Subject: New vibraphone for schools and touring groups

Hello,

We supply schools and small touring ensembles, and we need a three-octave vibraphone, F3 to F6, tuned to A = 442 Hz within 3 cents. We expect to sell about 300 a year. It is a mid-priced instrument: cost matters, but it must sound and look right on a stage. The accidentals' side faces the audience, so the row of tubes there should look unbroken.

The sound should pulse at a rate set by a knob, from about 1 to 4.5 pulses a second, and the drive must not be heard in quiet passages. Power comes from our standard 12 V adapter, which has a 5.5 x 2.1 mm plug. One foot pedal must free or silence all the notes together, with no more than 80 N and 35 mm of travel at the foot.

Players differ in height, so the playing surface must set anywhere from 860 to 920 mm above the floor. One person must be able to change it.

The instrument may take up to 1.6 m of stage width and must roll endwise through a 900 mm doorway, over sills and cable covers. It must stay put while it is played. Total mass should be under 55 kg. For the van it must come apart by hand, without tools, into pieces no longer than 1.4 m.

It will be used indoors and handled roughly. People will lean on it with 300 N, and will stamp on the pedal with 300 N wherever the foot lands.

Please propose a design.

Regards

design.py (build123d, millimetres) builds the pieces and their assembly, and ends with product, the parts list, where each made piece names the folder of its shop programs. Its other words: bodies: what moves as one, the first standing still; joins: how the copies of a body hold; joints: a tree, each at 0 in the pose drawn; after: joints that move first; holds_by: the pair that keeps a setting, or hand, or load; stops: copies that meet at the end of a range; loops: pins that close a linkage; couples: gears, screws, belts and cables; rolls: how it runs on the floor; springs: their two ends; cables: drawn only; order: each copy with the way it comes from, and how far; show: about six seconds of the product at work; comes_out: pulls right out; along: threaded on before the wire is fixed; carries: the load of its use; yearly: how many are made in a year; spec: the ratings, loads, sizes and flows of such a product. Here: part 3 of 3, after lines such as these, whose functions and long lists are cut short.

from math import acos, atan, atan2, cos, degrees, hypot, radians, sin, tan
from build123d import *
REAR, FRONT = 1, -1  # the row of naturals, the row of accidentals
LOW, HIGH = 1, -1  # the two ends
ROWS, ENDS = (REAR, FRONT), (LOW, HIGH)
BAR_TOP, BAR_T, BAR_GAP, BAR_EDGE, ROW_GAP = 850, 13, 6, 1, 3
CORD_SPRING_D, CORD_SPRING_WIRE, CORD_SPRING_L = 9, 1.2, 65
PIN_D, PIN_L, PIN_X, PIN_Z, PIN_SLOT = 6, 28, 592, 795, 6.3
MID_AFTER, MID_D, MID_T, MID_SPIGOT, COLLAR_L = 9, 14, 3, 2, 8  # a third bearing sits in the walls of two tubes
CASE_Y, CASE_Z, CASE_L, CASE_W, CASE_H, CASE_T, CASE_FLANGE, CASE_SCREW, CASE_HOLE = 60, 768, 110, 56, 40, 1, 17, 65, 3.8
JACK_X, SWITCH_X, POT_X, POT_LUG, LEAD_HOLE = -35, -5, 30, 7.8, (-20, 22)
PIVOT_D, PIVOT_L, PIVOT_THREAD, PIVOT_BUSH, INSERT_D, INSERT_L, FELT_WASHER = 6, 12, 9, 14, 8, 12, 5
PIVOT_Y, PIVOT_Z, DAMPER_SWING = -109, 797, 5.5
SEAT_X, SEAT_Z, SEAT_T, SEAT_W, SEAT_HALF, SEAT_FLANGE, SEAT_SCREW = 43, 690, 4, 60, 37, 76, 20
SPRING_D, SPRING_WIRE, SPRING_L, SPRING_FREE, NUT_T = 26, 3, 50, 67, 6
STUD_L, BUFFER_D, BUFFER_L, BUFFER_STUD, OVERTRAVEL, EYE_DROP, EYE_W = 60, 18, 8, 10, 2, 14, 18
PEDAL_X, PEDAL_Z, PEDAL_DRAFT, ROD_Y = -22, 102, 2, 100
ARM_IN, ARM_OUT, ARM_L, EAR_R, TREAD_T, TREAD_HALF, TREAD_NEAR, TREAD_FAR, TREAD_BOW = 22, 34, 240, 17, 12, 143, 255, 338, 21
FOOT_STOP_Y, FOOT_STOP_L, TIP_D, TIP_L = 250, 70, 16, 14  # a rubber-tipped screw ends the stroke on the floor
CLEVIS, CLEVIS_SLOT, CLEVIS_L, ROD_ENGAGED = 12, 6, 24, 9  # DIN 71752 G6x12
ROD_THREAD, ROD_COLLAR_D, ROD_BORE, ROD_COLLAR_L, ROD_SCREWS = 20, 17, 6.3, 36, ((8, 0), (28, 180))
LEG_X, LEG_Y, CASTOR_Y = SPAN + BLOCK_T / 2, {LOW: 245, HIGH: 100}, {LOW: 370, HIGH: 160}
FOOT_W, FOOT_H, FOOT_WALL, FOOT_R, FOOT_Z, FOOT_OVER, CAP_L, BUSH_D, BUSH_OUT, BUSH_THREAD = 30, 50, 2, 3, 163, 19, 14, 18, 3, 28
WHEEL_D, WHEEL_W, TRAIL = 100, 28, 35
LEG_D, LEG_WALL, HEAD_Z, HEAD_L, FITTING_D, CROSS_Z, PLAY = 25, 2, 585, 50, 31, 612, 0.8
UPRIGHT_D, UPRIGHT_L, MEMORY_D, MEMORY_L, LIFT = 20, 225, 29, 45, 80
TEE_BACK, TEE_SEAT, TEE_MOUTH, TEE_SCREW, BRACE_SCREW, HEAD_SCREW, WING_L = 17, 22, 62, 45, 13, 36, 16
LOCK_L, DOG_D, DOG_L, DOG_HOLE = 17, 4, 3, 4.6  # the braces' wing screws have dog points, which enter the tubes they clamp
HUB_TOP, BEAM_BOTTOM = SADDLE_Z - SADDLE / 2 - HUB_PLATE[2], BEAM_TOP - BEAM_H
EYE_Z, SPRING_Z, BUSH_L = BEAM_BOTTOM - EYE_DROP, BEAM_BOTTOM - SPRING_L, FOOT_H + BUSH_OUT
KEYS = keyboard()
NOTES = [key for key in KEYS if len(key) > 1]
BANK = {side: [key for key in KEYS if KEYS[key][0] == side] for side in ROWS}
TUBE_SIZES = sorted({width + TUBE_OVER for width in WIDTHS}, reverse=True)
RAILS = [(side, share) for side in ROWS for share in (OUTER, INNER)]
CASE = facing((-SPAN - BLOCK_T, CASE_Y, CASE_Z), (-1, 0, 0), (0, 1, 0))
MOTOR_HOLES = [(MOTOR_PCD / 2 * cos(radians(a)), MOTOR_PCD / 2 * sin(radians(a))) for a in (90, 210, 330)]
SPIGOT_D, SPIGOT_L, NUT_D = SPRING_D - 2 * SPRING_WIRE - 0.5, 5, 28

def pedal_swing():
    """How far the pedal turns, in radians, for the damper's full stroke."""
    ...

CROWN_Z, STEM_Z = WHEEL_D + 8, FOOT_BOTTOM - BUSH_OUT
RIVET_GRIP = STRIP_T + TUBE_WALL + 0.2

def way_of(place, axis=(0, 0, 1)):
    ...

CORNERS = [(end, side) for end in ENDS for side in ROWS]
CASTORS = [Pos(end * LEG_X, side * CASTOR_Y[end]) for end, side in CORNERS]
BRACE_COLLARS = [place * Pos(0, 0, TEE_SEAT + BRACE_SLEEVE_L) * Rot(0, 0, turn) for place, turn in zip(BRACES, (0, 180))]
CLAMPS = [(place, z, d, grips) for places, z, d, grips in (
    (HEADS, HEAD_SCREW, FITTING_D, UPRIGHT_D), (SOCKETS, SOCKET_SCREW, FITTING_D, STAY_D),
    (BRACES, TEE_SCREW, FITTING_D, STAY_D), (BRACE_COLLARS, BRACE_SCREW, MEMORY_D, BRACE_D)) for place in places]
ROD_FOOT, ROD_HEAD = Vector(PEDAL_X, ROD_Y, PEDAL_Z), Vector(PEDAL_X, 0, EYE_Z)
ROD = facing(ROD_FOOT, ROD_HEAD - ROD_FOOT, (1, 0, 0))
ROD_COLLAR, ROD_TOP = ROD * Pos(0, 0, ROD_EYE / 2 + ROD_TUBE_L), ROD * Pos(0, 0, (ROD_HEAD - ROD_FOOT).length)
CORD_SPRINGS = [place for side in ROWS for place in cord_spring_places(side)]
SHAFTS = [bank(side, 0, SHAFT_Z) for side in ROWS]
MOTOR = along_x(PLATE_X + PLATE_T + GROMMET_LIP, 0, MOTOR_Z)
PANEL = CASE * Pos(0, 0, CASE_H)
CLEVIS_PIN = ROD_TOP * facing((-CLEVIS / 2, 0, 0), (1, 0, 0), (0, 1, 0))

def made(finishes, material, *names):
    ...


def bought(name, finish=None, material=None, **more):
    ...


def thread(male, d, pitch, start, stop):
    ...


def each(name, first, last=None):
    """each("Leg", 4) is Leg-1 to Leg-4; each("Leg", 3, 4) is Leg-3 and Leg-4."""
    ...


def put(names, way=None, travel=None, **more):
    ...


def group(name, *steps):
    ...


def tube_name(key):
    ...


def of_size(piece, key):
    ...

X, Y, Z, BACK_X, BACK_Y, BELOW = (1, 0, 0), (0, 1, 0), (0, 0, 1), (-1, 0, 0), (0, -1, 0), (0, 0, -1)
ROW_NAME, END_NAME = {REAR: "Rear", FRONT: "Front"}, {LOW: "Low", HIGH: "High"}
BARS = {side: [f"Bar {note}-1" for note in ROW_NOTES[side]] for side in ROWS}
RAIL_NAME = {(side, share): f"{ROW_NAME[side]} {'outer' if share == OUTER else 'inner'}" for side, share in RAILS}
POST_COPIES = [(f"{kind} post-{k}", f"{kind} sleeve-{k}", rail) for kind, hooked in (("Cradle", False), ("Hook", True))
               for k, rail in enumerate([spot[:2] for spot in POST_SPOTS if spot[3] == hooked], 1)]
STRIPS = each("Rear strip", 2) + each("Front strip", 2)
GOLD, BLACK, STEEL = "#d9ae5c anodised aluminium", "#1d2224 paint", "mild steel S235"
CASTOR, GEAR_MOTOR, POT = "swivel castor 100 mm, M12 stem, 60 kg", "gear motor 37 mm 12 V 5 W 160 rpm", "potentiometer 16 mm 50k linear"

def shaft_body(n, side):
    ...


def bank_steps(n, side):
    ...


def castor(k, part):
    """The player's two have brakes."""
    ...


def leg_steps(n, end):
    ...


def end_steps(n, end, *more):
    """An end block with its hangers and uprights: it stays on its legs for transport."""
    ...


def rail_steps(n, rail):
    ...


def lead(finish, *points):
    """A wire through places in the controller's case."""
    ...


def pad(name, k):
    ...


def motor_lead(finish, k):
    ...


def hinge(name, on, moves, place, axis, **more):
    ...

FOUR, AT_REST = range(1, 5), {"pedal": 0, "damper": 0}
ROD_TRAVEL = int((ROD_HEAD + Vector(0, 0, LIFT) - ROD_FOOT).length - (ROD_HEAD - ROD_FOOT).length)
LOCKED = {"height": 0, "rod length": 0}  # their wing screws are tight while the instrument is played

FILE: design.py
FRAME_BODY = [*BARS[REAR], *BARS[FRONT], *[f"{tube_name(key)}-1" for key in KEYS], *[of_size("Stopper", key) for key in KEYS],
              *[copy for post in POST_COPIES for copy in post[:2]], *STRIPS, "Jam nut-1",
              *[f"{rail} {copy}" for rail in RAIL_NAME.values() for copy in ("rail-1", "hanger-1", "hanger-2")],
              *[copy for name, count in {
                  "Rear cord": 1, "Front cord": 1, "Cord spring": 4, "Low end block": 1, "High end block": 1, "Rail pin": 8, "Hanger screw": 16,
                  "Bank cushion": 8, "Rivet": 4 * len(KEYS), "Low bearing": 2, "High bearing": 2, "Middle bearing": 2, "Small screw": 10, "Belt": 2,
                  "Motor": 1, "Cable tie": 1, "Lead grommet": 1, "Motor plate": 1, "Motor grommet": 3, "Grommet sleeve": 3, "Motor screw": 3, "Spacer": 4, "Plate screw": 4,
                  "Controller case": 1, "Speed board": 1, "Board spacer": 2, "Board screw": 2, "Supply socket": 1, "Socket nut": 1, "Switch": 1, "Potentiometer": 1, "Potentiometer nut": 1,
                  "Damper pivot": 2, "Pivot insert": 2, "Felt washer": 2, "Spring seat": 1, "Seat screw": 4, "Spring stud": 1, "Spring nut": 1, "Damper spring": 1,
                  "Upright": 4, "Memory collar": 4, "Memory screw": 4, "Low shoe": 1, "High shoe": 1, "Shoe screw": 8}.items() for copy in each(name, count)]]

product = {
    "name": "Vibraphone, three octaves",
    "yearly": 300,
    "pieces": {
        **made(GOLD, "aluminium 6061-T6", *[f"Bar {note}" for note in NOTES]),
        **made(GOLD, "aluminium 6063-T6", *map(tube_name, KEYS)),

        **made(GOLD, "aluminium 5052-H32", "Rear strip", "Front strip", *[f"{piece} {d}" for piece in ("Stopper", "Fan") for d in TUBE_SIZES]),
        **made(BLACK, "maple", "Low end block", "High end block", *[f"{rail} rail" for rail in RAIL_NAME.values()]),
        **made(BLACK, "steel DC01", *[f"{rail} hanger" for rail in RAIL_NAME.values()], "Controller case"),
        **made(BLACK, STEEL, "Low foot", "High foot", "Castor bush", "Leg", "Leg head", "Low cross tube", "High cross tube", "Stay socket", "Stay", "Saddle",
               "Lug", "Brace tee", "Screw boss", "Brace collar", "Low brace", "High brace", "Upright", "Memory collar", "Low shoe", "High shoe",
               "Rod eye", "Rod tube", "Rod collar", "Spring seat", "Motor plate"),
        **made(BLACK, "structural steel S355", "Brace sleeve"),
        **made("blackened steel", "structural steel S355", "Cradle post", "Hook post"),
        **made("blackened steel", STEEL, "Spacer"),
        **made("blackened steel", "steel C45", "Pull rod"),
        **made("stainless steel", "stainless steel 303", "Rear fan shaft", "Front fan shaft"),
        **made("blackened steel", "spring steel", "Damper spring"),
        **made("zinc steel", "spring steel", "Cord spring"),
        **made(BLACK, "aluminium 6061-T6", "Damper beam", "Damper arm", "Damper eye"),
        **made(BLACK, "aluminium A356", "Pedal"),
        **made("aluminium", "aluminium 6061-T6", "Hub", "Hub plate", "Fan pulley", "Motor pulley"),
        **made("brass", "brass C360", "Spring nut"),
        **made("black plastic", "acetal (POM)", "Low bearing", "High bearing", "Middle bearing"),
        **made("black rubber", "rubber EPDM", "Cradle sleeve", "Hook sleeve"),
        **made("#2a2a33 felt", "felt", "Damper felt"),
        **made("green", "FR4", "Speed board"),
        "Rear cord": bought("braided nylon cord 4 mm, 2.8 m", "black fabric", "fabric", flexible=True),
        "Front cord": bought("braided nylon cord 4 mm, 2.7 m", "black fabric", "fabric", flexible=True),
        "Belt": bought("round belt 2 x 310, polyurethane", "black rubber", "TPU"),
        "Rail pin": bought(f"ISO2338 {PIN_D}x{PIN_L}"),
        "Bank cushion": bought("rubber edge channel for 2 mm sheet, 6 x 15, cut 8 long", "black rubber", "rubber EPDM"),
        "Rivet": bought(f"RIVET 3x{RIVET_GRIP:g}"),
        "Hanger screw": bought("TAPPING 4.2x25"), "Seat screw": bought("TAPPING 4.2x25"), "Small screw": bought("TAPPING 3.5x13"),
        "Board screw": bought("TAPPING 2.9x19"), "Plate screw": bought("TAPPING 4.8x50"), "Shoe screw": bought("TAPPING 4.8x32"),
        # Fan, motor and set screws go in with thread locker
        "Fan screw": bought("ISO7045 M3x6"), "Motor screw": bought("ISO7045 M3x12"), "Hub screw": bought("ISO10642 M5x16"),
        "Pulley screw": bought("ISO4026 M3x5"), "Wheel screw": bought("ISO4026 M3x8"), "Collar screw": bought("ISO4026 M4x4"), "Memory screw": bought("ISO4026 M4x5"),
        "Pivot screw": bought("ISO4026 M6x12"), "Pin screw": bought("ISO4026 M4x4"), "Clevis clip": bought("DIN6799 4"), "Stop nut": bought("ISO4032 M8"),
        "Height stop": bought("ISO7380 M5x8", "blackened steel"), "Hub bolt": bought("ISO4017 M6x45"), "Brace bolt": bought("ISO7380 M6x40", "zinc steel"), "Brace washer": bought("NYLON M6", "black plastic"),
        "Wing nut": bought("DIN315 M6", "blackened steel"), "Jam nut": bought("ISO4032 M6"), "Lock nut": bought("ISO7040 M6"),
        "Pedal pivot": bought("ISO2338 8x70"), "Rod pin": bought("ISO2338 6x70"),
        **{name: bought("wing screw DIN 316 M6x16", "blackened steel", STEEL, threads=[thread(True, 6, 1, [0, 0, 0], [0, 0, -WING_L])]) for name in ("Wing screw", "Rod screw")},
        "Lock screw": bought("wing screw M6x20, 8.8, with a 4 x 3 dog point", "blackened steel", "bolt steel 23MnB4", threads=[thread(True, 6, 1, [0, 0, 0], [0, 0, -LOCK_L])]),
        "Spring stud": bought("stud DIN 976 M6x60, 8.8", "zinc steel", "bolt steel 23MnB4", threads=[thread(True, 6, 1, [0, 0, 0], [0, 0, STUD_L])]),

        "Damper stop": bought("rubber buffer 18 x 8 on a steel stud M6x10", "black rubber", "rubber NR", threads=[thread(True, 6, 1, [0, 0, 0], [0, 0, BUFFER_STUD])]),
        "Floor stop": bought("clamp spindle M8x70, 8.8, with a round neoprene tip", "blackened steel", "bolt steel 23MnB4",
                             threads=[thread(True, 8, 1.25, [0, 0, TIP_L - TIP_D / 2], [0, 0, TIP_L - TIP_D / 2 + FOOT_STOP_L])]),
        "Damper pivot": bought("knurled shoulder thumb screw 6 x 12, M5", "stainless steel", "stainless steel 303", threads=[thread(True, 5, 0.8, [0, 0, 0], [0, 0, -PIVOT_THREAD])]),

        "Pivot insert": bought("screw-in insert for hardwood M5, 8 x 12", "zinc steel", STEEL,
                               threads=[thread(True, INSERT_D, -2, [0, 0, INSERT_L], [0, 0, 0]), thread(False, 5, 0.8, [0, 0, INSERT_L], [0, 0, 0])]),
        "Clevis pin": bought("grooved clevis pin 6 x 14.5, for a G6x12 clevis", "zinc steel", "steel C45"),
        "Clevis": bought("clevis DIN 71752 G6x12", "zinc steel", STEEL, threads=[thread(False, 6, 1, [0, 0, -CLEVIS_L], [0, 0, -CLEVIS])]),
        "Shaft collar": bought("shaft collar DIN 705 6x12x8", "zinc steel", STEEL, threads=[thread(False, 4, 0.7, [6, 0, COLLAR_L / 2], [3, 0, COLLAR_L / 2])]),
        "Felt washer": bought("felt washer 6.4x16x5", "#2a2a33 felt", "felt"),
        "Pivot bush": bought("spherical plain bearing 6x14x6, plastic", "grey plastic", "acetal (POM)"),
        **{name: bought(f"plain bearing {size}", "grey plastic", "acetal (POM)") for name, size in (("Eye bush", "6x8x5"), ("Pin bush", "6x8x10"), ("Pedal bush", "8x10x10"))},
        "Motor grommet": bought("anti-vibration grommet 4x9x7 for a 6 hole in 3 mm plate", "black rubber", "rubber NR"),
        "Grommet sleeve": bought("flanged grommet sleeve 3.1x4x7", "brass", "brass C260"),
        "Cable tie": bought("cable tie 3.6x140", "black plastic", "PA6"), "Lead grommet": bought("strain relief sleeve 6x10", "black rubber", "rubber EPDM"),
        "Board spacer": bought("nylon spacer 3.2x6x5", "white plastic", "PA6"),
        "Foot cap": bought("ribbed domed plug for 50x30 tube", "#1d2224 plastic", "HDPE", grams=12),
        **{f"{kind} {part}": piece for kind, unit in (("Castor", CASTOR), ("Brake castor", CASTOR + ", side brake")) for part, piece in {
            "stem": bought(unit, "chrome", STEEL, grams=130, threads=[thread(True, 12, 1.75, [0, 0, STEM_Z], [0, 0, STEM_Z + 25])]),
            "fork": bought(unit, "chrome", STEEL, grams=220), "wheel": bought(unit, "#262b2e rubber", "rubber", grams=300)}.items()},
        "Motor": bought(GEAR_MOTOR, "zinc steel", STEEL, grams=190, threads=[thread(False, 3, 0.5, [u, v, 0], [u, v, 7]) for u, v in MOTOR_HOLES]),
        "Motor shaft": bought(GEAR_MOTOR, "steel", "steel C45"),
        "Potentiometer": bought(POT, "zinc steel", STEEL, grams=7, threads=[thread(True, 7, 0.75, [0, 0, 0], [0, 0, 6.5])]),
        "Potentiometer shaft": bought(POT, "aluminium", "aluminium 6061-T6"),
        "Potentiometer nut": bought("panel nut M7x0.75", "zinc steel", STEEL, threads=[thread(False, 7, 0.75, [0, 0, 0], [0, 0, 2])]),
        "Speed knob": bought("push-on knob 22 mm for a 6 mm knurled shaft", "black plastic", "ABS"),
        "Switch": bought("SWITCH rocker"), "Supply socket": bought("JACK 5.5x2.1"), "Socket nut": bought("ISO4035 M8x1"),
    },
    "bodies": {"stand": [], "frame": FRAME_BODY,
               "damper": ["Damper beam-1", "Damper felt-1", *each("Damper arm", 2), *each("Pivot bush", 2), "Damper eye-1", "Eye bush-1", "Damper stop-1"],
               "rod": ["Pull rod-1", "Clevis-1", "Clevis pin-1", "Clevis clip-1", "Jam nut-2"],
               "rod tube": ["Rod tube-1", "Rod eye-1", "Rod pin-1", "Pin screw-1", "Rod collar-1", *each("Rod screw", 2)],
               "pedal": ["Pedal-1", *each("Pedal bush", 2), *each("Pin bush", 2), "Floor stop-1", "Stop nut-1"],
               "motor": ["Motor shaft-1", "Motor pulley-1", "Pulley screw-1"],
               "rear fans": shaft_body(1, REAR), "front fans": shaft_body(2, FRONT), "knob": ["Potentiometer shaft-1", "Speed knob-1"],
               **{f"fork {k}": [castor(k, "fork")] for k in FOUR}, **{f"wheel {k}": [castor(k, "wheel")] for k in FOUR}},
    "joins": [
        *[join for post, sleeve, rail in POST_COPIES for join in ([sleeve, post, "overmould"], [post, f"{RAIL_NAME[rail]} rail-1", "glue"])],
        *[[f"Cord spring-{2 * n - k}", f"{ROW_NAME[side]} cord-1", "tie"] for n, side in enumerate(ROWS, 1) for k in (0, 1)],
        *[join for k, rail in enumerate(RAIL_NAME.values()) for n in (1, 2) for join in (
            [f"Rail pin-{2 * k + n}", f"{rail} rail-1", "glue"], [f"Rail pin-{2 * k + n}", f"{rail} hanger-{n}", "rests"])],
        *[[of_size("Stopper", key), f"{tube_name(key)}-1", "glue"] for key in KEYS],
        *[join for first, bearer in ((1, "Low end block-1"), (5, "Motor plate-1")) for k, strip in enumerate(STRIPS, first) for join in (
            [f"Bank cushion-{k}", strip, "glue"], [f"Bank cushion-{k}", bearer, "rests"])],
        *[[f"Middle bearing-{n}", f"{tube_name(key)}-1", "press"] for n, side in enumerate(ROWS, 1) for key in BANK[side][MID_AFTER:MID_AFTER + 2]],
        *[[grommet, "Motor plate-1", "snap"] for grommet in each("Motor grommet", 3)],
        ["Cable tie-1", "Motor-1", "tie"], ["Lead grommet-1", "High end block-1", "press"],
        ["Switch-1", "Controller case-1", "snap"], ["Speed knob-1", "Potentiometer shaft-1", "press"],
        ["Damper felt-1", "Damper beam-1", "glue"], ["Eye bush-1", "Damper eye-1", "press"], ["Clevis clip-1", "Clevis pin-1", "snap"],
        *[[bush, "Pedal-1", "press"] for bush in each("Pedal bush", 2) + each("Pin bush", 2)],
        *[[f"Foot cap-{k}", f"{END_NAME[end]} foot-1", "press"] for k, (end, _) in enumerate(CORNERS, 1)],
        *[[f"Pivot bush-{n}", f"Damper arm-{n}", "press"] for n in (1, 2)],
        # MIG welds in jigs; TIG on the aluminium damper
        *[[*pair, "weld"] for n, end in enumerate(ENDS, 1) for pair in (
            (f"Damper arm-{n}", "Damper beam-1"), (f"Stay socket-{n}", f"{END_NAME[end]} foot-1"),
            (f"Brace tee-{n}", f"{END_NAME[end]} cross tube-1"), (f"Brace collar-{n}", f"Brace sleeve-{n}"))],
        *[[*pair, "weld"] for k, (end, _) in enumerate(CORNERS, 1) for pair in (
            (f"Leg-{k}", f"{END_NAME[end]} foot-1"), (f"Castor bush-{k}", f"{END_NAME[end]} foot-1"), (f"Leg head-{k}", f"Leg-{k}"),
            (f"Leg head-{k}", f"{END_NAME[end]} cross tube-1"), (f"Upright-{k}", f"{END_NAME[end]} shoe-1"), (f"Lug-{k}", "Stay-1"))],
        *[[*pair, "weld"] for pair in zip(each("Screw boss", len(CLAMPS)), each("Leg head", 4) + each("Stay socket", 2) + each("Brace tee", 2) + each("Brace collar", 2))],
        ["Damper eye-1", "Damper beam-1", "weld"], ["Saddle-1", "Stay-1", "weld"], ["Rod eye-1", "Rod tube-1", "weld"], ["Rod collar-1", "Rod tube-1", "weld"],
    ],
    "joints": [
        {"name": "height", "type": "slide", "on": "stand", "moves": "frame", "at": [LEG_X, LEG_Y[LOW], HEAD_Z], "axis": Z, "range": [0, LIFT],
         "holds_by": ["Wing screw-1", "Upright-1"], "after": AT_REST},
        # The foot drives the pedal until its stop lands on the floor; the rod ties the damper to it
        hinge("pedal", "stand", "pedal", Pos(PEDAL_X, 0, PEDAL_Z), BACK_X, range=[0, degrees(pedal_swing())], after=LOCKED),
        hinge("damper", "frame", "damper", Pos(0, PIVOT_Y, PIVOT_Z), BACK_X, range=[0, DAMPER_SWING], after=LOCKED),
        hinge("rod", "damper", "rod", ROD_TOP, X),
        {"name": "rod length", "type": "slide", "on": "rod", "moves": "rod tube", "at": list(ROD_COLLAR.position), "axis": way_of(ROD, BELOW),
         "holds_by": ["Rod screw-1", "Pull rod-1"], "comes_out": True, "range": [0, ROD_TRAVEL], "after": AT_REST},
        hinge("motor", "frame", "motor", MOTOR, X),
        *[hinge(f"{ROW_NAME[side].lower()} fans", "frame", f"{ROW_NAME[side].lower()} fans", place, way_of(place, X)) for side, place in zip(ROWS, SHAFTS)],
        hinge("speed", "frame", "knob", PANEL * Pos(POT_X, 0), way_of(PANEL), range=[-150, 150], holds_by=["Potentiometer-1", "Potentiometer shaft-1"]),
        *[hinge(f"swivel {k}", "stand", f"fork {k}", place, Z) for k, place in zip(FOUR, CASTORS)],
        *[hinge(f"wheel {k}", f"fork {k}", f"wheel {k}", place * Pos(TRAIL, 0, WHEEL_D / 2), Y) for k, place in zip(FOUR, CASTORS)],
    ],
    "stops": [{"joint": "damper", "at": 0, "between": ["Damper felt-1", "Bar A4-1"]},
              {"joint": "height", "at": 0, "between": ["Memory collar-1", "Leg head-1"]},
              {"joint": "height", "at": LIFT, "between": ["Upright-1", "Height stop-1"]}],
    "loops": [{"between": ["rod tube", "pedal"], "at": list(ROD_FOOT), "axis": X}],
    "couples": [{"follows": f"{ROW_NAME[side].lower()} fans", "drive": "motor", "between": [f"Fan pulley-{n}", "Motor pulley-1"], "belt": f"Belt-{n}"} for n, side in enumerate(ROWS, 1)],
    "rolls": {"along": X, "wheels": [[f"wheel {k}", castor(k, "wheel")] for k in FOUR]},
    "springs": [{"copy": "Damper spring-1", "from": ["frame", [SEAT_X, 0, SPRING_Z]], "to": ["damper", [SEAT_X, 0, BEAM_BOTTOM]]},
                *[{"copy": f"Cord spring-{k}", "from": ["frame", list(place.position)], "to": ["frame", list((place * Pos(0, 0, CORD_SPRING_L)).position)]}
                  for k, place in enumerate(CORD_SPRINGS, 1)]],
    "cables": [
        lead("red", ((JACK_X + 2, 0, CASE_H - 13), BELOW), (pad("J1", 0)[0], BELOW)),
        lead("black", ((JACK_X - 2, 0, CASE_H - 13), BELOW), (pad("J1", 1)[0], BELOW)),
        *[lead("red", pad("SW1", k), ((SWITCH_X - 3 + 6 * k, 0, CASE_H - 17), Z)) for k in range(2)],
        *[lead("yellow", pad("RV1", k), ((POT_X - 5 + 5 * k, -14.5, CASE_H - CASE_T - 2.3), Z)) for k in range(3)],
        motor_lead("red", 0), motor_lead("black", 1),
    ],
    "order": [
        *leg_steps(1, LOW), *leg_steps(2, HIGH),
        group("lower stay", put("Stay-1"), put("Saddle-1", BACK_X, 650), put(["Lug-1", "Lug-3"], BACK_Y, 20), put(["Lug-2", "Lug-4"], Y, 20)),
        group("hub", put("Hub-1"), put("Hub plate-1", Z, 20), put(each("Hub screw", 2), Z, 25)),
        group("damper", put("Damper beam-1"), put("Damper arm-1", X, 20), put("Damper arm-2", BACK_X, 20), put("Damper eye-1", BELOW, 20),
              put("Pivot bush-1", X, 20), put("Pivot bush-2", BACK_X, 20), put("Eye bush-1", X, 10), put("Damper felt-1", Z, 20), put("Damper stop-1", BELOW, 15),
              put("Clevis-1", way_of(ROD, BELOW), 20), put("Clevis pin-1", BACK_X, 20), put("Clevis clip-1", way_of(CLEVIS_PIN, BACK_X), 10)),
        group("stud", put("Spring stud-1"), put("Spring nut-1", Z, 45), put("Jam nut-1", BELOW, 20)),
        group("seat", put("Spring seat-1"), put("@stud", Z, 20), put("Damper spring-1", Z, 35)),
        group("floor stop", put("Floor stop-1"), put("Stop nut-1", Z, 25)),
        group("pedal", put("Pedal-1"), put(["Pedal bush-1", "Pin bush-1"], X, 15), put(["Pedal bush-2", "Pin bush-2"], BACK_X, 15), put("@floor stop", BELOW, 20)),
        group("drive", put("Motor plate-1"), put(each("Motor grommet", 3), BACK_X, 10), put(each("Grommet sleeve", 3), BACK_X, 10),
              put(["Motor-1", "Motor shaft-1"], X, 35), put(each("Motor screw", 3), BACK_X, 15),
              put("Motor pulley-1", BACK_X, 30), put("Pulley screw-1", Y, 15), put("Cable tie-1", in_place="tied")),
        group("controller", put("Controller case-1"), put(["Supply socket-1", "Switch-1"], way_of(CASE), 25), put("Socket nut-1", way_of(CASE, BELOW), 20),
              put(["Potentiometer-1", "Potentiometer shaft-1"], way_of(CASE, BELOW), 25), put("Potentiometer nut-1", way_of(CASE), 25), put("Speed knob-1", way_of(CASE), 20)),
        *end_steps(1, LOW),
        *end_steps(2, HIGH, put(each("Spacer", 4), X, 20), put("@drive", X, 60), put(each("Plate screw", 4), X, 55),
                   put("Lead grommet-1", X, 15), put(each("Board spacer", 2), BACK_X, 10), put("Speed board-1", BACK_X, 10), put(each("Board screw", 2), BACK_X, 25),
                   put("@controller", BACK_X, 45), put(each("Small screw", 9, 10), BACK_X, 20)),
        *[group(f"{post} moulded", put(post), put(sleeve, in_place="poured")) for post, sleeve, _ in POST_COPIES],
        *[rail_steps(n, rail) for n, rail in enumerate(RAILS, 1)],
        group("rod tube", put("Rod tube-1"), put("Rod eye-1", way_of(ROD, BELOW), 20), put("Rod collar-1", way_of(ROD), 20),
              put("Pull rod-1", way_of(ROD), 160), put("Rod screw-1", X, 15), put("Rod screw-2", BACK_X, 15),
              put("Jam nut-2", way_of(ROD), 25)),
        *bank_steps(1, REAR), *bank_steps(2, FRONT),
        put("@lower stay"), put("@Low legs", X, 60), put("@High legs", BACK_X, 60),
        put(each("Brace washer", 4), Z, 30), put(each("Brace bolt", 2), BACK_Y, 45), put(each("Lock nut", 2), Y, 20),
        *[put(f"Lock screw-{3 + k}", way_of(place, X), 20) for k, place in enumerate(BRACE_COLLARS)], put(each("Wing screw", 5, 6), Z, 20),
        put("@hub", BELOW, 20), put(each("Hub bolt", 2), BELOW, 50), put(each("Wing nut", 2), Z, 20),
        put("@Low end", Z, 145), put("@High end", Z, 145), put(each("Wing screw", 4), X, 20), put(each("Height stop", 4), BACK_X, 15),
        *[put(f"@{rail} rail", Z, 100) for rail in RAIL_NAME.values()], put("@seat", BELOW, 60), put(each("Seat screw", 4), BELOW, 30),
        put("@damper", Z, 140), put(each("Felt washer", 2), Z, 40), put("Damper pivot-1", BACK_X, 22), put("Damper pivot-2", X, 22),
        put("@rod tube", way_of(ROD, BELOW), 40),
        put("@pedal", path=[[0, 0, -22], [0, 140, 0]]), put(["Pedal pivot-1", "Rod pin-1"], X, 75), put("Pivot screw-1", BACK_Y, 20), put("Pin screw-1", way_of(ROD, Y), 10),
        # The endless belts are stretched over the pulleys, and each row is strung before it is laid on its posts
        put("@Rear bank", Z, 520), put("@Front bank", Z, 520), put(each("Belt", 2), in_place="wound"),
        put(BARS[REAR] + BARS[FRONT], Z, 30), put(["Rear cord-1", "Front cord-1"], in_place="threaded"),
        *[put(spring, in_place="tied") for spring in each("Cord spring", 4)],
    ],
    "show": [{"move": {"damper": DAMPER_SWING, "speed": 90, **LOCKED}, "seconds": 0.8}, {"move": {"motor": 1080, "damper": DAMPER_SWING, **LOCKED}, "seconds": 3.6, "steady": True},
             {"move": {"damper": 0, **LOCKED}, "seconds": 0.6}, {"move": {"roll": 150, "damper": 0, **LOCKED}, "seconds": 1}],
    "carries": [{"on": ["Low end block-1", "High end block-1"], "newtons": 300}],
    "spec": {"volts": 12, "watts": 5, "size": [1430, 2 * (CASTOR_Y[LOW] + FOOT_OVER + CAP_L), BAR_TOP],
             "work": [{"drive": "pedal", "by": "foot", "out": "damper", "travel": DAMPER_SWING}],
             "loads": [{"on": "Pedal-1", "newtons": 300, "way": BELOW, "at": [PEDAL_X, (TREAD_NEAR + TREAD_FAR) / 2, PEDAL_Z + TREAD_T / 2]}]},
}
product["pieces"]["Pull rod"]["threads"] = [thread(True, 6, 1, [0, 0, -ROD_THREAD], [0, 0, 0])]
product["pieces"]["Spring nut"]["threads"] = [thread(False, 6, 1, [0, 0, 0], [0, 0, NUT_T + SPIGOT_L])]
product["pieces"]["Pedal"]["threads"] = [thread(False, 8, 1.25, [0, FOOT_STOP_Y, -TREAD_T / 2], [0, FOOT_STOP_Y, TREAD_T / 2])]
